**Kick-off: Category 6A patch cord**

Data-centre customers need a short unshielded RJ45 patch cord for 10 Gb/s links between switches, panels and servers, which also carries power over Ethernet. We plan 2,000,000 cords a year, at a works cost of at most €2.50 each, cable included.

**Given interfaces**
- Jack to IEC 60603-7: opening 11.9 x 6.8 mm for a plug face of 11.68 x 6.6 mm. Eight contacts at 1.02 mm pitch, edges 6.02 mm from the latch-side face. Latch shoulders 5.89 mm behind the front stop. Jack ledges sit 1.42 to 1.9 mm over the latch-side face.
- Our approved four-pair cable: 6.4 mm outside, solid 24 AWG copper (0.51 mm), 0.95 mm cores, least bend radius 26 mm.

**Targets**
- At least 0.8 m from plug to plug; packs within 200 x 200 mm.
- Ports sit side by side at 14 mm. Plug and strain relief end within 50 mm of the front stop.
- Category 6A to 500 MHz, 100 ohms.
- 0.48 A per contact, 57 V at most; under 3.5 A/mm² in the metal.
- 2,500 matings.
- Holds a straight pull of 50 N. Releases with at most 20 N of thumb force, and survives a 20 N press.
- Must not snag cords of 3 mm or thicker when drawn back through a bundle.
- Wire order visible in the finished plug.
- Plastics that hold live contacts rated V-0.
- Indoor racks, -10 to 60 °C.
- Each cord carries a printed identity.

Processes and suppliers are open.

---

### What the port fixes, and what loads it

The jack settles the plug's face, contact positions and latch shoulders. What remains is everything behind them: how eight wires reach the contacts without disturbing the signal, how the cord is held, and how the latch survives.

There are three load cases: a 50 N pull on the cord, a 20 N thumb on the latch, and 2,500 matings. The pull must reach the jack without passing through the contacts. Its route is jacket, clamp, housing, latch shoulders, jack.

### A latch that does not end in a hook

The simplest latch is a lever rising from the nose with a free rear end. At the 19° rise used here, it would end about 5 mm above the body, and a 3 mm cord would slip under it. So the lever continues over a hump and comes down as a tail, with its end 0.8 mm above the body. The rounded end has its centre 1.325 mm up, so a straight cord thicker than 2.65 mm meets it above centre. At 3 mm the contact is only about 5° above centre, so the cord must also press the tail down. Plastics usually rub at more than tan 5° = 0.09, so it would likely catch, and the foot must be set lower.

The thumb presses the hump. The tail's foot sinks into a notch and slides back on the jacket as a second spring. A keel under the hump lands after 2.9 mm and takes any harder press.

The shoulders stand 2.7 mm high, so the lowest ledge needs 2.7 - 1.42 = 1.28 mm of travel. I estimate 1.33 mm, a thin margin that proves nothing yet: the travel must be measured in such a jack, and the keel shortened if it falls short.

The strap is 1.05 mm thick. An even 0.7 mm would bend more easily, but our presses would not fill it over this length. Six short hollows leave 0.6 to 0.9 mm and spread the bending. At the nose the strap turns through a round loop.

### Eight wires on three levels

Laid in one flat row, the cores would fit: 0.95 mm cores at 1.02 mm pitch. But pair 3-6 straddles pair 4-5, and each of its wires would run 1.02 mm from a wire of another pair on both sides. I put 3 and 6 highest, 4 and 5 lowest, and the outer pairs between. Wires 3 and 4 are then √(1.02² + 1.2²) = 1.57 mm apart.

A load bar holds these levels in 1 mm holes with funnels. Behind it a divider gives each pair its own channel to within 1.1 mm of the jacket. The two ends of a cable are mirror images, so at one end the green and blue pairs must cross. The load bar leaves 3.1 mm for this between two horns that bear on the divider.

Three levels need blades of three heights. The tall one has a 0.8 x 1.2 mm window, which reduces the metal facing its neighbours.

### Biting solid copper

A single point driven at the middle suits stranded wire, whose strands part. One solid core does not part. Each blade therefore has three tines, coined to an edge from alternate faces, that pass the copper on both sides. The wire springs them apart and they bite about 0.04 mm into its flanks.

Blades are 0.35 mm phosphor bronze for spring and conductivity, plated with nickel and 1.27 µm of gold for the matings. The slots are 0.34 mm wide, and two spurs bite into each slot's ends. The narrowest shank, beside the tall blade's window, carries 0.48 / (1.0 x 0.35) = 1.4 A/mm². The copper wire carries 0.48 / 0.204 = 2.4 A/mm².

### Holding the cord by its jacket

One bar pressed through the housing into the jacket would be cheap, but it puts all 50 N on one bite close to the pairs. A crimped metal ferrule holds well, but adds four million stampings and a crimping step a year. The cost target counts against it.

Instead, a moulded collar has two jaws with four ribs each, so a rib takes about 50 / 8 = 6 N. The ribs are 0.4 mm high, with their steep faces against the pull. The jaws spread over the jacket, and the housing's side walls wedge them shut as it slides on. The gap between them narrows from 7.15 to 5.8 mm, while the housing's floor drops to give the cable height where it loses width.

A tab under each jaw snaps into a window in the housing's underside and butts on its rear edge. Averaged over the 0.5 mm catch and 1.48 mm of width, the two tabs see 50 / (2 x 0.5 x 1.48) = 34 MPa. Their raked ends touch first along the top, where the stress is higher. At the latch, with the highest ledge, the shoulders see 50 / (2 x 1.425 x 0.8) = 22 MPa.

### The last bend before the port

A smooth bell that guides the cable through 90° at 26 mm radius is itself 26 mm long. Starting behind the collar, 28.5 mm from the front stop, it would end at 54.5 mm, past the limit. I use a 14.5 mm slotted boot in soft TPU, no wider than the plug. Two pairs of slots from the sides and one from above and below let it bend both ways until they close. It clips over two hooks on the collar.

Overmoulding the boot would put every cord end through a press. Separate boots can be moulded many at a time, which suits the cost target.

### Four million plug ends a year

This volume pays for hardened moulds and a progressive die. Housing, load bar, divider and collar are clear V-0 polycarbonate: tough enough for the latch, and the wire colours show through.

- **Housing:** a long core forms the cavity, which therefore only narrows toward the front. Side slides form the room under the latch. The gate is at the rear, away from the latch's root and outside the jack. Ribs between the contacts stay 0.35 mm below the side rails so that they fill.
- **Load bar and divider:** two mould halves opening along the wires. The load bar's gate sits in a well, so its stub cannot rub on the housing.
- **Collar:** a core for the cable and side slides for the slits.
- **Boot:** parted along its middle, so slots and pockets open sideways.
- **Blades:** blanked loose and plated all over. Masking loose blades would cost more than the gold it saves.

Cable, wrap label and nylon tie are bought.

### Closing the plug

1. Cut the cable; thread on boot and collar.
2. Strip the jacket, fan out the pairs, pinch the jacket's end flat and set the collar in place.
3. Push the divider's posts into the cable and lay a pair in each channel.
4. Cross the green and blue pairs if it is the second end. Thread the load bar and trim the cores at its face.
5. Push the housing on until the tabs snap, draw the collar back onto them, and clip on the boot.
6. Press all eight blades to height with a toothed punch.
7. Repeat at the other end and test; then label, coil and tie.

The collar can go 0.25 mm past its place while the tabs snap in.

### Check against the memo

- **Plug face:** met nominally, 11.68 x 6.6 mm. Draft narrows the underside to about 11.57 mm, which adds a little side play.
- **Contacts and shoulders:** met as drawn, at 1.02, 6.02 and 5.89 mm. The punch must press every blade home on its seat.
- **Length and packing:** met, about 0.88 m against 0.8, coiled within roughly 175 x 170 mm of the 200 x 200.
- **Port spacing and depth:** met, 11.68 mm wide against 14 and 43 mm behind the stop against 50.
- **Category 6A, 100 ohms:** to be tested, at both ends, because one has crossed pairs.
- **Current:** to be tested. The wire carries 2.4 A/mm², but where the tines reach the copper it is about 0.48 / (3 x 0.33 x 0.146) = 3.3 A/mm² of the 3.5 allowed, and only if all three share evenly. A tine with 6 % over its share exceeds that, so the tines need more section. Insulation at 57 V is to be tested too.
- **50 N pull:** to be tested. I estimate that the latch folds at 62 N, and only if the jack's slot backs the lever. Jacket grip is unproven.
- **Release and press:** to be tested. The estimates are 6 to 9 N to release, and 57 MPa under a 20 N press against a yield of about 62, which falls to about 50 at 60 °C. Hot, the latch would yield, so the strap must change as below.
- **2,500 matings:** to be tested. The latch works at about 2.4 % strain, the usual limit for polycarbonate flexed often. This is the main weakness, from a strap thick enough to fill, and it stays open: more of the strap must be thinned, if a filling trial allows, and both the strain and the 62 N at which the latch folds worked out again.
- **Snagging:** likely missed until the foot is lowered, then to be tested with 3 mm cords.
- **Bend radius:** met in the coil only as drawn, which is tightest where the free turn meets the label. There it curves by 0.0285 per mm sideways and 0.0211 upward, a radius of 1 / √(0.0285² + 0.0211²) = 28 mm. Laid only 0.7 mm further in just before the label, it would tighten to about 23.5 mm, under the 26 allowed, so the turn into the label must be made wider. At the boot it is to be tested. Slots of 1.4 mm would close only at about 23 mm from the sides and, 4 mm off the axis in 5.8 mm of boot, at 5.8 x 4 / 1.4 = 17 mm from above and below. The side slots are therefore 1.1 mm wide and the other pair 0.8 mm, to close at about 23 x 1.4 / 1.1 = 29 mm and 5.8 x 4 / 0.8 = 29 mm. Soft TPU still gives after they close, and behind the boot the cable's own stiffness must do the rest.
- **Visible wire order:** met, through clear mouldings.
- **V-0:** to be tested. The grade is rated, but the housing's ribs between contacts are 0.46 mm thick, and the load bar has walls of 0.24 mm between holes and thinner edges where its funnels meet. The grade's rated thickness must be checked against these.
- **-10 to 60 °C:** to be tested, the latch above all.
- **Identity:** not shown yet. The 24 mm wrap label is blank in the model, and its print must be specified.
- **€2.50:** not costed; cable, parts and labour must be priced before release. The snap-on collar, separate boot and unmasked blades serve it.

design.py (build123d, millimetres) builds the pieces and their assembly, and ends with product, the parts list, where each made piece names the folder of its shop programs. Its other words: bodies: what moves as one, the first standing still; joins: how the copies of a body hold; flexible: thin and springy; stops: copies that meet at the end of a range; cables: drawn only; order: each copy with the way it comes from, and how far; show: about six seconds of the product at work; stands: false if it is held, hung or bolted down; set: formed after fitting; in_place: wound, tied or threaded where it sits; limbs: a latch, tab or flap that bends as part of its piece; yearly: how many are made in a year; spec: the ratings, loads, sizes and flows of such a product; tools: tool points with their payload.

FILE: design.py
"""Category 6A unshielded patch cord with two RJ45 plugs, coiled and tied."""
from functools import cache
from math import copysign, cos, hypot, pi, radians, sin, tan

from build123d import *


# The pieces of a plug share one frame: x back from the front face along the cable's axis, z toward the latch.
DRAFT, PLAY, END_PLAY = 0.5, 0.05, 0.15
SLOPE = tan(radians(DRAFT))

# RJ45 plug face, IEC 60603-7
WIDTH, FRONT_H, REAR_H = 11.68, 6.6, 8
PITCH, CONTACT_H, GROOVE_W = 1.02, 6.02, 0.56
SILL_H = 5  # the plastic ahead of each blade, from the latch's side: 5.08 at most by TIA-1096-A
LATCH_W, LEVER_W, SHOULDER_X, SHOULDER_H, NOSE_L, NOSE_H = 6.1, 3.25, 5.89, 2.7, 2.3, 1.35
TOP = REAR_H / 2
PIN_Y = {pin: (4.5 - pin) * PITCH for pin in range(1, 9)}

# Housing
HOUSING_L, STEP_X, EDGE_R, NOSE_DROP = 23.5, 14.5, 0.5, (1.6, 2.2)
COMB_L, COMB_W = 4.7, 7 * PITCH + GROOVE_W
COMB_Z = (-2.25, -1.65)  # the ribs' tips and the grooves' floor: ribs as high as the two rails would not fill
MOUTH_W, ROOF, FRONT_WALL, LEAD_IN = 9.5, 3, 1.1, 0.25  # the cavity
BAR_FLOOR, JAW_FLOOR, REAR_FLOOR, RAMP_X, THROAT_X = -0.35, -1.55, -ROOF, (6.3, 8.2), (15, 20.5)  # its three levels and their ramps
PANEL_X, PANEL_D = 5.7, 0.9  # cores out the floor under the ramp
POCKET_X, POCKET_D, WINDOW_Y = (15.7, 21), 1.1, (2.4, MOUTH_W / 2)  # in the underside, with a window at each end for the collar's tabs

# Latch, in x and height over the housing: one arched strap, whose foot sinks into a notch and slides back on the jacket as a second spring
# A thumb on the hump lowers the shoulders under a jack's ledges, which stand 1.42 to 1.9 over the housing
LATCH_T, RISE, BEND_R, HUMP_X, HUMP_R = 1.05, radians(19), 14, 16.4, 4
# Hollows under the strap (place along it, and thickness left) spread the bending: an even 0.7 would not fill
HOLLOW_L, HOLLOWS = 2.4, {1.1: 0.72, 4.2: 0.7, 9: 0.6, 12: 0.75, 21.4: 0.9, 24: 0.65}
FOOT_X, FOOT_GAP = 25, 0.8
NOTCH_X, NOTCH_W = 21.5, 3.8
KEEL_X, KEEL_L, KEEL_ROOT, KEEL_GAP, KEEL_R = 16.2, 4.4, 2, 2.9, 1  # under the hump, it lands on the housing and takes a hard press
LEAF_Z = NOSE_H - LATCH_T / 2
BEND_X = SHOULDER_X - (SHOULDER_H - LATCH_T / 2 / cos(RISE) - LEAF_Z) / tan(RISE)
STRAP = [(-0.6, LEAF_Z), (BEND_X, LEAF_Z), (HUMP_X, LEAF_Z + (HUMP_X - BEND_X) * tan(RISE)), (FOOT_X, FOOT_GAP + LATCH_T / 2)]
ROOT = [(0, -0.5, 0.4), (-1.15, -0.5, 0.44), (-1.25, NOSE_H - LATCH_T, 0.36)]  # the round loop in the nose
HINGE, LATCH_SWING = (-0.8, 0, TOP + LEAF_Z), 9.6

# Cable and its cores, in T568B order
CABLE_D, CORE_D, JACKET_X = 6.4, 0.95, 11.5
FLAT, SQUARE, OVAL = (7.15, 4.45), (5.8, 5.9), (6.45, 6)  # the cable keeps its girth: in the throat, between the jaws and at the mouth
FLAT_Z = JAW_FLOOR + FLAT[1] / 2
LOW, MID, HIGH = 0.7, 1.2, 1.9  # the cores' three levels in the load bar
LEVEL = {1: MID, 2: MID, 3: HIGH, 4: LOW, 5: LOW, 6: HIGH, 7: MID, 8: MID}
CORES = {1: ("White-orange", "#f0dcc8"), 2: ("Orange", "#e0581c"), 3: ("White-green", "#d4e8d8"), 4: ("Blue", "#28508c"),
         5: ("White-blue", "#d0dcf0"), 6: ("Green", "#1c9060"), 7: ("White-brown", "#e0d4c8"), 8: ("Brown", "#5c3020")}

# Blades, with three tines for solid wire: coined to an edge from alternate faces, they are sprung apart by the 0.51 copper and bite 0.04 into its flanks
BLADES = {"Short blade": LOW, "Middle blade": MID, "Tall blade": HIGH}
BLADE_T, BLADE_GRIP, HEAD_X, HEAD_Z, HEAD_R = 0.35, 0.01, (0.5, 4.4), -1.5, 0.4
SHANK_X, SPUR_H, SPUR_Z = (2, 3.8), 0.15, (-1.2, -0.7)  # a spur on each edge bites into the slot's end and holds the blade
TINES, TINE_L, TINE_PAST, TINE_TIP, TINE_R, TINE_EDGE, SPLAY = 3, 1.4, 0.25, 0.2, 0.06, 0.05, 0.19
TINE_W = (SHANK_X[1] - SHANK_X[0]) / TINES
EYE_W, EYE_H, EYE_Z = 0.8, 1.2, 0  # the tall blade's window, which cuts its coupling to its neighbours

# Load bar and pair divider
INSERT_W, INSERT_TOP, KEY = 9.1, 2.8, 0.6  # two bevelled edges let the load bar in one way up only
BAR_X, TRAY_END, GUIDE_END, HORN_W = (FRONT_WALL + PLAY, 5.1), SHANK_X[1] + END_PLAY, 4.6, 1.1
HOLE_D, FUNNEL_D, WAIST, SEAT = 1, 1.5, 0.6, 0.3
WELL_Y, WELL_W, WELL_D = 2 * PITCH, 1.2, 0.5  # sinks the gate's vestige under the face that slides in the housing
DIVIDER_X, DIVIDER_FLOOR, WEB_Z, WEB_T, SIDE_Y, CHANNEL_W, CHANNEL_R = (8.2, 10.4), -1.4, 0.7, 1.1, 2.1, 2.1, 0.3
POST_D, POST_L, POST_Y = (1.15, 1.05), 3.5, 1
# A side pair's way from the load bar past both faces of the divider to the jacket (y, z and twist), and the height of the other two pairs over and under the web
SIDE_PAIR, INNER_Z = [(3 * PITCH, MID, 0), (3, WEB_Z, 45), (2.65, WEB_Z, 90), (2.4, FLAT_Z, 90)], 1.05
DETOUR = (6.6, 1.4, 0.6)  # the two ends of a cable are mirror images: in one plug the green pair comes from below, and rises on both sides of the blue

# Collar
OVERRUN = 0.25  # it goes so far past its place while its tabs snap in
COLLAR_X, STRIP_T, BORE_D = (HOUSING_L + OVERRUN, 28.5), 1.1, 6.5
JAW_X, JAW_OUT, JAW_TOP, JAW_LEAD = (DIVIDER_X[1] + OVERRUN, 27), MOUTH_W / 2 - PLAY, ROOF - END_PLAY, (1.1, 0.45)
SLIT = 0.5  # frees the jaws from the strips, and the tabs from the jaws
RIB_X, RIB_PITCH, RIBS, RIB_L, RIB_H = 12.6, 2.3, 4, 1.2, 0.4
TAB_X, TAB_T, CATCH, HEEL = (15.3, POCKET_X[1]), 1.15, 0.5, 0.6  # a strut under each jaw ducks into the mouth and butts on the pocket's edge
RAKE = 0.2  # the strut's end is cut square to it, and so swings past that edge
TAB_ROOT, TAB_TIP = JAW_FLOOR + PLAY + TAB_T, REAR_FLOOR - CATCH + TAB_T
TAB = [(TAB_X[0], JAW_FLOOR + PLAY), (TAB_X[1] - RAKE, REAR_FLOOR - CATCH), (TAB_X[1], REAR_FLOOR + PLAY), (TAB_X[1] + HEEL, REAR_FLOOR + PLAY)]
TAB_SLIT = [(TAB_X[1] + HEEL, TAB_TIP), (TAB_X[1], TAB_TIP), (TAB_X[0], TAB_ROOT, 0.2), (TAB_X[0], TAB_ROOT + SLIT, 0.2),
            (TAB_X[1], TAB_TIP + CATCH + END_PLAY), (TAB_X[1] + HEEL + SLIT, TAB_TIP + CATCH + END_PLAY)]
HOOK_X, HOOK_H, HOOK_IN, HOOK_OUT, HOOK_BARB = (31, 33), 4.6, BORE_D / 2 + LEAD_IN, 4.6, 0.6

# Boot
BOOT_X, BOOT_REAR_W, BOOT_R = (COLLAR_X[1], 43), 10.6, 0.6
SLOT_W, SLOT_X, SLOT_PITCH, SPINE_W, CHEEK_H = (1.1, 0.8), 34.9, 2.9, 4.4, 4.4  # both widths close at a radius of about 29, over the cable's 26

# Label, and the tie that holds the coil
LABEL_L, LABEL_T, LABEL_GUM = 24, 0.1, 0.02
TIE_W, TIE_T, TIE_HEAD, TIE_X, TIE_ROLL, TIE_SPAN = 2.5, 1, (4.7, 5, 3.6), 4, 45, 6.6


def pose(at, yaw, pitch, roll=0):
    return Pos(*at) * Rot(Z=90 + yaw) * Rot(Y=pitch) * Rot(X=roll)


def place(frame, *point):
    return (frame * Pos(*point)).position


LEFT, RIGHT = pose((-75, -81, 22.5), 4, 10.5, -44), pose((78, -87, 22), 0, 8.5, -58)
LABEL = pose((70, 12.5, 9.35), 21, 4)
TIE = LABEL * Pos(TIE_X, 0, 0) * Rot(X=TIE_ROLL)
UNDER_TIE = place(TIE, 0, -TIE_SPAN, 0)
FLOOR = CABLE_D / 2
LEFT_WAY, LANDING = [(-76, -2, 10.3), (-56, 45.5, 4.5), (-17, 73, 3.3)], pose((32, 71, FLOOR), -114, 0)
TURN_WAY = [(59.5, 49, 3.3), UNDER_TIE, (76.5, -2, 3.5), (71.5, -24, FLOOR), (46.5, -61, FLOOR), (2, -77, FLOOR),
            (-51.5, -54.5, FLOOR), (-76.5, -4, 3.5), (-65.5, 47, 5.5), (-17, 73, 10), (31, 63, 9.3), (49.5, 51.5, 8.7)]


def outline(*corners):
    """A polygon in the open sketch; a third number at a corner rounds it."""
    shape = Polygon(*[corner[:2] for corner in corners], align=None, mode=Mode.PRIVATE).face()
    for x, y, radius in (corner for corner in corners if len(corner) == 3):
        shape = shape.fillet_2d(radius, shape.vertices().sort_by_distance((x, y, 0))[:1])
    add(shape)


def span(x, y, z, mode=Mode.ADD):
    """A box between two x, two y and two z; one number stands for a size about the axis."""
    x, y, z = (v if isinstance(v, tuple) else (-v / 2, v / 2) for v in (x, y, z))
    with Locations((x[0], y[0], z[0])):
        return Box(x[1] - x[0], y[1] - y[0], z[1] - z[0], align=Align.MIN, mode=mode)


def funnel(x, y, z, d, length, mouth):
    """A lead-in that opens from the bore d toward the rear, and ends at x."""
    with Locations(Plane.YZ.offset(x - length / 2)), Locations((y, z)):
        Cone(d / 2, mouth / 2, length, mode=Mode.SUBTRACT)


@cache
def cavity():
    """The room in the housing: it narrows from the mouth, and its floor rises by two ramps."""
    with BuildPart() as room:
        with BuildSketch(Plane.YZ.offset(HOUSING_L)):
            Rectangle(MOUTH_W, 2 * ROOF)
        extrude(amount=FRONT_WALL - HOUSING_L, taper=DRAFT)
        with BuildSketch(Plane.XZ):
            outline((0, -TOP), (THROAT_X[1], -TOP), (THROAT_X[1], REAR_FLOOR), (THROAT_X[0], JAW_FLOOR - (THROAT_X[0] - RAMP_X[1]) * SLOPE),
                    (RAMP_X[1], JAW_FLOOR), (RAMP_X[0], BAR_FLOOR - RAMP_X[0] * SLOPE), (0, BAR_FLOOR))
        extrude(amount=WIDTH, both=True, mode=Mode.SUBTRACT)
        with BuildSketch(Plane.YZ), Locations((INSERT_W / 2, BAR_FLOOR), (-INSERT_W / 2, BAR_FLOOR)):  # keys for the load bar
            RegularPolygon(KEY - PLAY, 4)
        extrude(amount=GUIDE_END - END_PLAY, taper=DRAFT, mode=Mode.SUBTRACT)
        with BuildSketch(Plane.YZ.offset(HOUSING_L)):
            Rectangle(MOUTH_W + 2 * LEAD_IN, 2 * (ROOF + LEAD_IN))
        extrude(amount=-3 * LEAD_IN, taper=30)
    return room.part


def strap():
    """The middle line of the latch."""
    with BuildLine() as middle:
        FilletPolyline(*STRAP, radius=(BEND_R, HUMP_R))
    return middle.wire()


def under_arch(x, depth=LATCH_T / 2):
    """The point at x that lies this deep under the middle of the lever or of the tail."""
    (x0, z0), (x1, z1) = STRAP[1:3] if x < HUMP_X else STRAP[2:]
    return x, z0 + ((x - x0) * (z1 - z0) - depth * hypot(x1 - x0, z1 - z0)) / (x1 - x0)


def make_housing():
    middle = strap()
    with BuildPart() as latch:
        with BuildSketch(Plane.XZ.shift_origin((0, 0, TOP))):
            trace(middle, LATCH_T)
            with Locations(STRAP[-1]):
                Circle(LATCH_T / 2)
            for along, left in HOLLOWS.items():
                at, depth = along / middle.length, LATCH_T - left
                radius = HOLLOW_L ** 2 / (8 * depth) + depth / 2
                with Locations(middle @ at + (middle % at).rotate(Axis.Z, -90) * (radius + LATCH_T / 2 - depth)):
                    Circle(radius, mode=Mode.SUBTRACT)
            front, rear = ([under_arch(KEEL_X + way * KEEL_L / 2, 0), under_arch(KEEL_X + way * KEEL_L / 2), (*under_arch(KEEL_X + way * KEEL_ROOT / 2), KEEL_R),
                            (KEEL_X + way * LATCH_T / 2, KEEL_GAP, LATCH_T / 3)] for way in (-1, 1))
            outline(*front, *rear[::-1], under_arch(KEEL_X))  # the keel
            outline((-NOSE_L, NOSE_H, EDGE_R), (-NOSE_L, -NOSE_DROP[0], EDGE_R), (0, -NOSE_DROP[1]), (EDGE_R, -NOSE_DROP[1]), (EDGE_R, 0), (0, 0),
                    *ROOT, (STRAP[0][0], NOSE_H - LATCH_T), (STRAP[0][0], NOSE_H))
        extrude(amount=LATCH_W / 2, both=True)
        with Locations(*[(0, way * (LEVER_W + LATCH_W) / 2) for way in (1, -1)]):
            span((SHOULDER_X, COLLAR_X[1]), LATCH_W, (0, 2 * REAR_H), Mode.SUBTRACT)  # leaves the two shoulders
    with BuildPart() as housing:
        with BuildSketch(Plane.XY.offset(TOP)):
            Rectangle(HOUSING_L, WIDTH, align=(Align.MIN, Align.CENTER))
        extrude(amount=-REAR_H, taper=DRAFT)
        span((0, STEP_X), WIDTH, (-TOP, TOP - FRONT_H), Mode.SUBTRACT)
        fillet([e for e in housing.edges() if e.center().X < HOUSING_L - 1 and abs(e.center().X - STEP_X) > 0.1], EDGE_R)
        span((NOTCH_X, HOUSING_L), NOTCH_W, (0, TOP), Mode.SUBTRACT)  # for the latch's foot
        add(latch.part)
        add(cavity(), mode=Mode.SUBTRACT)
        with BuildSketch(Plane.XZ.shift_origin((0, 0, TOP - FRONT_H))):
            outline((PANEL_X, 0), (RAMP_X[1], 0), (RAMP_X[0], PANEL_D), (PANEL_X, PANEL_D))
        extrude(amount=COMB_W / 2, both=True, mode=Mode.SUBTRACT)
        with BuildSketch(Plane.XZ.shift_origin((0, 0, -TOP))):
            outline((POCKET_X[0], 0), (THROAT_X[1], 0), (POCKET_X[0], POCKET_D))
        extrude(amount=WINDOW_Y[1], both=True, mode=Mode.SUBTRACT)
        with BuildSketch(Plane.XZ.offset(WINDOW_Y[0]), Plane.XZ.offset(-WINDOW_Y[1])):
            outline((POCKET_X[0], -TOP), (POCKET_X[1], -TOP), (POCKET_X[1], REAR_FLOOR + 2 * PLAY), (POCKET_X[0], JAW_FLOOR))
        extrude(amount=WINDOW_Y[1] - WINDOW_Y[0], mode=Mode.SUBTRACT)
        span((0, COMB_L), COMB_W, (-TOP, COMB_Z[0]), Mode.SUBTRACT)  # the comb, which a toothed punch enters
        with Locations(*[(0, y) for y in PIN_Y.values()]):
            span((0, COMB_L), GROOVE_W, (-TOP, COMB_Z[1]), Mode.SUBTRACT)  # guides the jack's spring wire
            span((0, HEAD_X[0]), GROOVE_W, (-TOP, TOP - SILL_H), Mode.SUBTRACT)  # lets it slope up to the blade clear of the plastic
            span((0, COMB_L), BLADE_T - BLADE_GRIP, (COMB_Z[1], HEAD_Z), Mode.SUBTRACT)  # the blade's seat and slot
            span(SHANK_X, BLADE_T - BLADE_GRIP, (HEAD_Z, 0), Mode.SUBTRACT)
    return housing.part


def blade_outline(level):
    """The head, which seats in the groove's floor, the shank with its spurs, and tines that pass the core at this level."""
    edge, tip = TOP - CONTACT_H, level + TINE_PAST
    tine = [(0, tip - TINE_L), ((TINE_W - TINE_TIP) / 2, tip), ((TINE_W + TINE_TIP) / 2, tip)]
    tines = [(SHANK_X[1] - k * TINE_W - x, z, TINE_R) for k in range(TINES) for x, z in tine]
    front, rear = ([(head, edge, HEAD_R), (head, HEAD_Z), (x, HEAD_Z), (x, SPUR_Z[0]), (x + way * SPUR_H, SPUR_Z[0]), (x, SPUR_Z[1])]
                   for head, x, way in zip(HEAD_X, SHANK_X, (-1, 1)))
    return [*rear, *tines, (SHANK_X[0], tip - TINE_L, TINE_R), *front[::-1]]


@cache
def make_blade(level, splay=SPLAY):
    """A blade as it stands on its wire; with no splay, as it leaves the die."""
    tip, half = level + TINE_PAST, BLADE_T / 2
    with BuildPart() as flat:
        with BuildSketch(Plane.XZ):
            outline(*blade_outline(level))
            if level == HIGH:
                with Locations((sum(SHANK_X) / 2, EYE_Z)):
                    SlotOverall(EYE_H, EYE_W, rotation=90, mode=Mode.SUBTRACT)
        extrude(amount=PITCH, both=True)
    with BuildPart() as blade:
        span((0, COMB_L), BLADE_T, (-TOP, tip - TINE_L))
        for k in range(TINES):
            way = (-1) ** k
            with BuildSketch(Plane.YZ.offset(SHANK_X[0] + k * TINE_W)):
                outline(*[(way * y, z) for y, z in ((-half, tip - TINE_L), (half, tip - TINE_L), (half + splay, tip), (half + splay - TINE_EDGE, tip))][::way])
            extrude(amount=TINE_W)
        add(flat.part, mode=Mode.INTERSECT)
    return blade.part


def make_load_bar():
    with BuildPart() as bar:
        with BuildSketch(Plane.YZ.offset(GUIDE_END)) as section:
            half = [(INSERT_W / 2 - KEY, BAR_FLOOR), (INSERT_W / 2, BAR_FLOOR + KEY), (INSERT_W / 2, INSERT_TOP)]
            outline(*half, *[(-y, z) for y, z in half[::-1]])
        extrude(amount=BAR_X[0] - GUIDE_END, taper=DRAFT)
        extrude(section.sketch, DIVIDER_X[0] - GUIDE_END, taper=DRAFT)
        span((BAR_X[1], DIVIDER_X[0]), INSERT_W - 2 * HORN_W, REAR_H, Mode.SUBTRACT)  # the pairs fan out between two horns, which bear on the divider
        span((BAR_X[1], DIVIDER_X[0]), WIDTH, (-TOP, INSERT_TOP - HORN_W), Mode.SUBTRACT)
        span((0, TRAY_END), WIDTH, (-TOP, LOW + SEAT), Mode.SUBTRACT)  # open to the blades, which press each core into its own seat
        with Locations((0, WELL_Y)):
            span(BAR_X, WELL_W, (-TOP, BAR_FLOOR + WELL_D), Mode.SUBTRACT)  # the gate's well
        for pin, y in PIN_Y.items():
            with Locations((0, y)):
                span((0, TRAY_END), PITCH, (-TOP, LEVEL[pin] + SEAT), Mode.SUBTRACT)
            with BuildSketch(Plane.YZ), Locations((y, LEVEL[pin])):
                Circle(HOLE_D / 2)
                if LEVEL.get(pin - 1) == LEVEL[pin]:
                    Rectangle(PITCH, WAIST, align=(Align.MIN, Align.CENTER))
            extrude(amount=BAR_X[1], mode=Mode.SUBTRACT)
            funnel(BAR_X[1], y, LEVEL[pin], HOLE_D, BAR_X[1] - GUIDE_END, FUNNEL_D)
    return bar.part


@cache
def make_divider():
    with BuildPart() as divider:
        span(DIVIDER_X, INSERT_W, (DIVIDER_FLOOR, INSERT_TOP))
        with BuildSketch(Plane.YZ), Locations((0, WEB_Z)):  # a channel for each pair
            with GridLocations(0, WEB_T + TOP, 1, 2):
                RectangleRounded(CHANNEL_W, TOP, CHANNEL_R)
            with GridLocations(2 * SIDE_Y + WIDTH, 0, 2, 1):
                RectangleRounded(WIDTH, CHANNEL_W, CHANNEL_R)
        extrude(amount=DIVIDER_X[1], mode=Mode.SUBTRACT)
        with Locations(Plane.YZ.offset(DIVIDER_X[1])), Locations((POST_Y, WEB_Z), (-POST_Y, WEB_Z)):
            Cone(POST_D[0] / 2, POST_D[1] / 2, POST_L, align=(Align.CENTER, Align.CENTER, Align.MIN))
    return divider.part


def jaw_face(x):
    """Half the gap between the jaws: they close in where the floor drops."""
    along = min(max((x - THROAT_X[0]) / (THROAT_X[1] - THROAT_X[0]), 0), 1)
    return (FLAT[0] + along * (SQUARE[0] - FLAT[0])) / 2

def make_collar():
    floor, neck, (lead, bevel) = JAW_FLOOR + PLAY, TOP - STRIP_T - SLIT, JAW_LEAD
    back, end = JAW_OUT - (HOUSING_L - JAW_X[0]) * SLOPE, COLLAR_X[0] - SLIT
    with BuildPart() as collar:
        with BuildSketch():  # the jaws from above: they spread over the cable, and the housing's walls wedge them shut on it
            ribs = [corner for x in (RIB_X + k * RIB_PITCH for k in range(RIBS))
                    for corner in ((x, jaw_face(x)), (x, jaw_face(x) - RIB_H), (x + RIB_L, jaw_face(x + RIB_L)))]
            outline((JAW_X[0] + lead, back), (JAW_X[0], back - bevel), (JAW_X[0], FLAT[0] / 2), *ribs,
                    (COLLAR_X[0], BORE_D / 2), (JAW_X[1], BORE_D / 2), (JAW_X[1], JAW_OUT), (HOUSING_L, JAW_OUT))
            mirror(about=Plane.XZ)
        extrude(amount=TOP, both=True)
        with BuildSketch(Plane.XZ):  # the jaws and their tabs from the side
            outline((JAW_X[0], JAW_TOP - bevel), (JAW_X[0], floor + bevel), (JAW_X[0] + lead, floor), *TAB, *TAB_SLIT, (TAB_SLIT[-1][0], -JAW_TOP), (end, -JAW_TOP),
                    (end, -neck), (JAW_X[1], -neck), (JAW_X[1], neck), (end, neck), (end, JAW_TOP), (JAW_X[0] + lead, JAW_TOP))
        extrude(amount=WIDTH, both=True, mode=Mode.INTERSECT)
        with BuildSketch(Plane.XZ):  # the tabs stand clear of the jacket
            outline(*TAB, *TAB_SLIT[:3])
        extrude(amount=CABLE_D / 2, both=True, mode=Mode.SUBTRACT)
        with BuildSketch():  # hooks for the boot
            outline((COLLAR_X[1], HOOK_OUT), (COLLAR_X[1], HOOK_IN), (HOOK_X[1], HOOK_IN), (HOOK_X[1], HOOK_OUT - PLAY),
                    (HOOK_X[0], HOOK_OUT + HOOK_BARB), (HOOK_X[0], HOOK_OUT))
            mirror(about=Plane.XZ)
        extrude(amount=HOOK_H / 2, both=True)
        span((JAW_X[1], COLLAR_X[1]), 2 * JAW_OUT, REAR_H)  # the frame, and its two strips
        with Locations((0, 0, TOP - STRIP_T / 2), (0, 0, STRIP_T / 2 - TOP)):
            span(COLLAR_X, WIDTH, STRIP_T)
        fillet(collar.edges().filter_by(Axis.X).filter_by(lambda e: abs(e.center().Z) > TOP - PLAY), EDGE_R)
        span((COLLAR_X[0], JAW_X[1]), NOTCH_W, (0, TOP), Mode.SUBTRACT)  # for the latch's foot
        add(collar_core(), mode=Mode.SUBTRACT)
        funnel(COLLAR_X[1], 0, 0, BORE_D, 2 * LEAD_IN, BORE_D + 2 * LEAD_IN)
    return collar.part


@cache
def collar_core():
    """The cable's way between the collar's strips and hooks."""
    with BuildPart() as room:
        with BuildSketch(Plane.YZ.offset(COLLAR_X[0])):
            Circle(CABLE_D / 2)
            Rectangle(BORE_D, REAR_H - 2 * STRIP_T)
        extrude(amount=HOOK_X[1] - COLLAR_X[0], taper=-DRAFT)
    return room.part


@cache
def boot_core():
    """The room in the boot: the cable's bore and a socket for the collar's hooks."""
    with BuildPart() as room:
        with BuildSketch(Plane.YZ.offset(BOOT_X[1])):
            Circle(BORE_D / 2)
        extrude(amount=BOOT_X[0] - BOOT_X[1], taper=-DRAFT)
        with BuildSketch(Plane.YZ.offset(HOOK_X[1] + PLAY)):
            Rectangle(2 * (HOOK_OUT + PLAY), HOOK_H + 2 * PLAY)
        extrude(amount=BOOT_X[0] - HOOK_X[1] - PLAY, taper=-DRAFT)
    return room.part


def make_boot():
    with BuildPart() as boot:
        with BuildSketch(Plane.XZ), Locations((sum(BOOT_X) / 2, 0)):
            Rectangle(BOOT_X[1] - BOOT_X[0], REAR_H)
        extrude(amount=WIDTH / 2, both=True, taper=DRAFT)
        with BuildSketch():
            half = [(BOOT_X[0], WIDTH / 2), (SLOT_X, WIDTH / 2), (BOOT_X[1], BOOT_REAR_W / 2)]
            outline(*[(x, -y) for x, y in half], *half[::-1])
        extrude(amount=TOP, both=True, mode=Mode.INTERSECT)
        fillet([e for e in boot.edges() if abs(e.center().Y) > WIDTH / 3 and abs(e.center().Z) > TOP / 2], BOOT_R)
        add(boot_core(), mode=Mode.SUBTRACT)
        funnel(BOOT_X[1], 0, 0, BORE_D, 2 * LEAD_IN, BORE_D + 2 * LEAD_IN)
        with BuildSketch():  # two pairs of slots from the sides
            with Locations(*[(SLOT_X + k * SLOT_PITCH, way * (SPINE_W + WIDTH) / 2) for k in (0, 2) for way in (1, -1)]):
                SlotOverall(WIDTH, SLOT_W[0], rotation=90)
        extrude(amount=TOP, both=True, mode=Mode.SUBTRACT)
        with BuildSketch(Plane.XZ):  # between them, a pair from above and below
            with Locations(*[(SLOT_X + SLOT_PITCH, way * (CHEEK_H + REAR_H) / 2) for way in (1, -1)]):
                SlotOverall(REAR_H, SLOT_W[1], rotation=90)
        extrude(amount=WIDTH / 2, both=True, taper=-DRAFT, mode=Mode.SUBTRACT)
        span((HOOK_X[0] - PLAY, HOOK_X[1] + PLAY), WIDTH, HOOK_H + 2 * PLAY, Mode.SUBTRACT)  # pockets for the hooks
    return boot.part


def make_label():
    with BuildPart() as label:
        with BuildSketch(Plane.YZ):
            Circle(CABLE_D / 2 + LABEL_GUM + LABEL_T)
            Circle(CABLE_D / 2 + LABEL_GUM, mode=Mode.SUBTRACT)
        extrude(amount=LABEL_L)
    return label.part


def core_way(pin, crossed):
    """A core's places (y, z): in the load bar, at both faces of the divider, and at the jacket's end."""
    way = 1 if PIN_Y[pin] > 0 else -1
    if LEVEL[pin] != MID:
        up = 1 if (LEVEL[pin] == HIGH) != crossed else -1
        return [(PIN_Y[pin], LEVEL[pin]), *[(way * PITCH / 2, WEB_Z + up * INNER_Z)] * 3]
    out = PITCH / 2 if pin in (1, 8) else -PITCH / 2
    return [(way * (y + out * cos(radians(twist))), z - out * sin(radians(twist))) for y, z, twist in SIDE_PAIR]


def make_core(pin, crossed=False):
    """The stripped end of one core, as its blade has pierced it: 0.51 copper, drawn as one with its insulation."""
    way = core_way(pin, crossed)
    places = [(x, *at) for x, at in zip((BAR_X[0], GUIDE_END, *DIVIDER_X, JACKET_X), [way[0], *way])]
    detour = [(DETOUR[0], copysign(DETOUR[1], PIN_Y[pin]), DETOUR[2])] * (crossed and LEVEL[pin] == HIGH)
    with BuildPart() as core:
        with BuildLine():
            for a, b in zip(places, places[1:]):
                Line(a, b) if a[1:] == b[1:] else curve([a, *detour, b], (1, 0, 0), (1, 0, 0))
        with BuildSketch(Plane.YZ.offset(BAR_X[0])), Locations(way[0]):
            Circle(CORE_D / 2)
        sweep()
        with Locations((0, PIN_Y[pin])):
            add(make_blade(LEVEL[pin]), mode=Mode.SUBTRACT)
    return core.part


def curve(points, start, end):
    return Spline(points, tangents=[start, end], tangent_scalars=(1, 1))


def make_lead(plug):
    """The cable's jacket from one plug to the coil, its end pinched flat; the twisted pairs, separator and foil in it are left undrawn."""
    with BuildPart() as end:
        for x, z, (w, h) in ((JACKET_X, FLAT_Z, FLAT), (THROAT_X[0], FLAT_Z, FLAT), (THROAT_X[1], 0, SQUARE), (COLLAR_X[0], 0, OVAL)):
            with BuildSketch(Plane.YZ.offset(x)), Locations((0, z)):
                RectangleRounded(w, h, (2 * (w + h) - pi * CABLE_D) / (8 - 2 * pi))
        loft(ruled=True)
        add(make_divider(), mode=Mode.SUBTRACT)
    with BuildPart() as lead:
        with BuildLine():
            Line(place(plug, COLLAR_X[0]), place(plug, BOOT_X[1]))
            if plug is LEFT:
                curve([place(plug, BOOT_X[1]), *LEFT_WAY, LANDING.position], plug.x_axis.direction, LANDING.x_axis.direction)
            else:
                curve([place(plug, BOOT_X[1]), LABEL.position], plug.x_axis.direction, LABEL.x_axis.direction)
                Line(LABEL.position, place(LABEL, LABEL_L))
        with BuildSketch(Plane(plug * Plane.YZ.offset(COLLAR_X[0]).location)):
            Circle(CABLE_D / 2)
        sweep(is_frenet=True)
        with Locations(plug):
            add(end.part)
    return lead.part


def make_tie():
    """A cable tie, drawn round both turns, its tail cut flush."""
    inside = CABLE_D + 2 * (LABEL_GUM + LABEL_T)
    with BuildPart() as tie:
        with Locations((0, -TIE_HEAD[1] / 8, -(inside + TIE_HEAD[2]) / 2)):
            Box(*TIE_HEAD)
            fillet(tie.edges(), TIE_T / 2)
            Box(TIE_W + 0.6, 2 * TIE_T, TIE_HEAD[2], mode=Mode.SUBTRACT)
            Box(TIE_W, TIE_T, TIE_HEAD[2])
        with BuildSketch(Plane.YZ), Locations((-TIE_SPAN / 2, 0)):
            SlotCenterToCenter(TIE_SPAN, inside + 2 * TIE_T)
            SlotCenterToCenter(TIE_SPAN, inside, mode=Mode.SUBTRACT)
        extrude(amount=TIE_W / 2, both=True)
    return tie.part


PLUGS = {1: LEFT, 2: RIGHT}
PINS = {name: [pin for pin in PIN_Y if LEVEL[pin] == level] for name, level in BLADES.items()}

if __name__ == "__main__":
    def both(piece):
        return [plug * piece for plug in PLUGS.values()]

    def blades(name):
        return [plug * Pos(0, PIN_Y[pin]) * make_blade(BLADES[name]) for plug in PLUGS.values() for pin in PINS[name]]

    assembly = Compound(children=[
        make_lead(LEFT),  # Left cable lead-1
        make_lead(RIGHT),  # Right cable lead-1
        *both(make_housing()),  # Housing
        *both(make_load_bar()),  # Load bar
        *both(make_divider()),  # Divider
        *both(make_collar()),  # Collar
        *both(make_boot()),  # Boot
        *blades("Short blade"),  # Short blade
        *blades("Middle blade"),  # Middle blade
        *blades("Tall blade"),  # Tall blade
        *both(make_core(1)),  # White-orange core
        *both(make_core(2)),  # Orange core
        LEFT * make_core(3),  # White-green core-1
        LEFT * make_core(4),  # Blue core-1
        LEFT * make_core(5),  # White-blue core-1
        LEFT * make_core(6),  # Green core-1
        RIGHT * make_core(3, True),  # White-green crossed core-1
        RIGHT * make_core(4, True),  # Blue crossed core-1
        RIGHT * make_core(5, True),  # White-blue crossed core-1
        RIGHT * make_core(6, True),  # Green crossed core-1
        *both(make_core(7)),  # White-brown core
        *both(make_core(8)),  # Brown core
        LABEL * make_label(),  # Label-1
        TIE * make_tie(),  # Tie-1
    ])

BLADE_AT = {(n, pin): f"{name}-{(n - 1) * len(pins) + k + 1}" for n in PLUGS for name, pins in PINS.items() for k, pin in enumerate(pins)}
CORE_AT = {(n, pin): f"{name} crossed core-1" if n == 2 and LEVEL[pin] != MID else f"{name} core-{n}" for n in PLUGS for pin, (name, _) in CORES.items()}
AHEAD = {n: list(-plug.x_axis.direction) for n, plug in PLUGS.items()}
LEAD = {1: "Left cable lead-1", 2: "Right cable lead-1"}
TURN = curve([LANDING.position, *TURN_WAY, place(LABEL, LABEL_L)], LANDING.x_axis.direction, -LABEL.x_axis.direction)
JACKET = "#3568a8 plastic"
CABLE = "Cat 6A U/UTP cable, 4 pairs of 24 AWG solid copper, 6.4 mm, PVC jacket"
product = {
    "name": "Cat 6A UTP patch cord",
    "yearly": 2000000,
    "pieces": {
        # Leads, cores and the turn under "cables" are one cut length, whose eight wires run unbroken from plug to plug
        "Left cable lead": {"bought": CABLE, "material": "PVC", "finish": JACKET, "grams": 20},  # each with half of the free turn's mass
        "Right cable lead": {"bought": CABLE, "material": "PVC", "finish": JACKET, "grams": 15},
        **{copy[:-2]: {"bought": CABLE, "material": "copper", "finish": f"{CORES[pin][1]} plastic", "grams": 0.03} for (_, pin), copy in CORE_AT.items()},
        "Housing": {"folder": "housing", "material": "PC V0", "finish": "clear"},
        "Load bar": {"folder": "load_bar", "material": "PC V0", "finish": "clear"},
        "Divider": {"folder": "divider", "material": "PC V0", "finish": "clear"},
        "Collar": {"folder": "collar", "material": "PC V0", "finish": "clear", "flexible": True},  # only its jaws and tabs spring
        "Boot": {"folder": "boot", "material": "TPU", "finish": "#bcbae2 clear"},
        **{name: {"folder": name.lower().replace(" ", "_"), "material": "phosphor bronze", "finish": "gold", "set": True} for name in BLADES},
        "Label": {"bought": "self-adhesive wrap label, polyester film, 24 wide", "material": "PET", "finish": "white plastic", "grams": 0.1, "flexible": True},
        "Tie": {"bought": "cable tie 2.5 x 100, nylon, 80 N", "material": "pa66", "finish": "natural white nylon", "grams": 0.3, "flexible": True},
    },
    "bodies": {"cord": []},
    "joins": [["Label-1", LEAD[2], "glue"], ["Tie-1", "Label-1", "tie"],  # the tie also goes round the free turn
              *[join for n in PLUGS for join in (
                  # The housing's walls hold the jaws straight: it is the jacket that yields to their teeth
                  [f"Collar-{n}", LEAD[n], "clamp"], [f"Housing-{n}", f"Collar-{n}", "snap"], [f"Boot-{n}", f"Collar-{n}", "snap"],
                  *[[BLADE_AT[n, pin], f"Housing-{n}", "press"] for pin in PIN_Y],
                  *[[BLADE_AT[n, pin], CORE_AT[n, pin], "crimp"] for pin in PIN_Y])]],
    "cables": [{"d": CABLE_D, "finish": JACKET, "through": [["cord", list(TURN @ (k / 32)), list(TURN % (k / 32))] for k in range(33)]}],
    "limbs": [{"name": f"latch {n}", "of": f"Housing-{n}", "box": [[HINGE[0], -LATCH_W, TOP + 0.2], [COLLAR_X[1], LATCH_W, TOP + REAR_H]],
               "at": list(place(plug, *HINGE)), "axis": list(plug.y_axis.direction), "range": [0, LATCH_SWING]} for n, plug in PLUGS.items()],
    "stops": [{"joint": f"latch {n}", "at": LATCH_SWING, "between": [f"latch {n}", f"Housing-{n}"]} for n in PLUGS],
    # The collar stands in its place on the jacket before the housing is pushed over it, so its ribs close without sliding
    "order": [{"put": list(LEAD.values())},
              *[step for n, plug in PLUGS.items() for step in (
                  {"put": [f"Boot-{n}"], "from": AHEAD[n], "travel": 35},
                  {"put": [f"Collar-{n}"], "from": AHEAD[n], "travel": 42},
                  {"put": [f"Divider-{n}"], "from": AHEAD[n], "travel": 50},
                  {"put": [f"Load bar-{n}"], "from": AHEAD[n], "travel": 54},
                  {"put": [CORE_AT[n, pin] for pin in PIN_Y], "in_place": "threaded"},
                  {"put": [f"Housing-{n}"], "from": AHEAD[n], "travel": 80},
                  {"put": [BLADE_AT[n, pin] for pin in PIN_Y], "from": list(-plug.z_axis.direction), "travel": 7})],
              {"put": ["Label-1"], "in_place": "wound"},
              {"put": ["Tie-1"], "in_place": "tied"}],
    "show": [{"move": {f"latch {n}": angle}, "seconds": 1.5} for n in PLUGS for angle in (LATCH_SWING, 0)],
    "stands": False,  # in use it hangs by its plugs
    "spec": {"mates": [[f"Housing-{n}", "RJ45 plug"] for n in PLUGS],
             "swap": {"pull": [-v for v in AHEAD[1]], "grip": "Boot-1", "release": "latch 1", "tools": False},
             "amps": {blade: 0.48 for blade in ("Short blade-1", "Middle blade-1", "Tall blade-1")}, "volts": 57, "ip": 20, "grams": 41,
             "loads": [{"on": "Collar-1", "newtons": 50, "way": [-v for v in AHEAD[1]]}, {"joint": "latch 1", "newtons": 20}]},
}
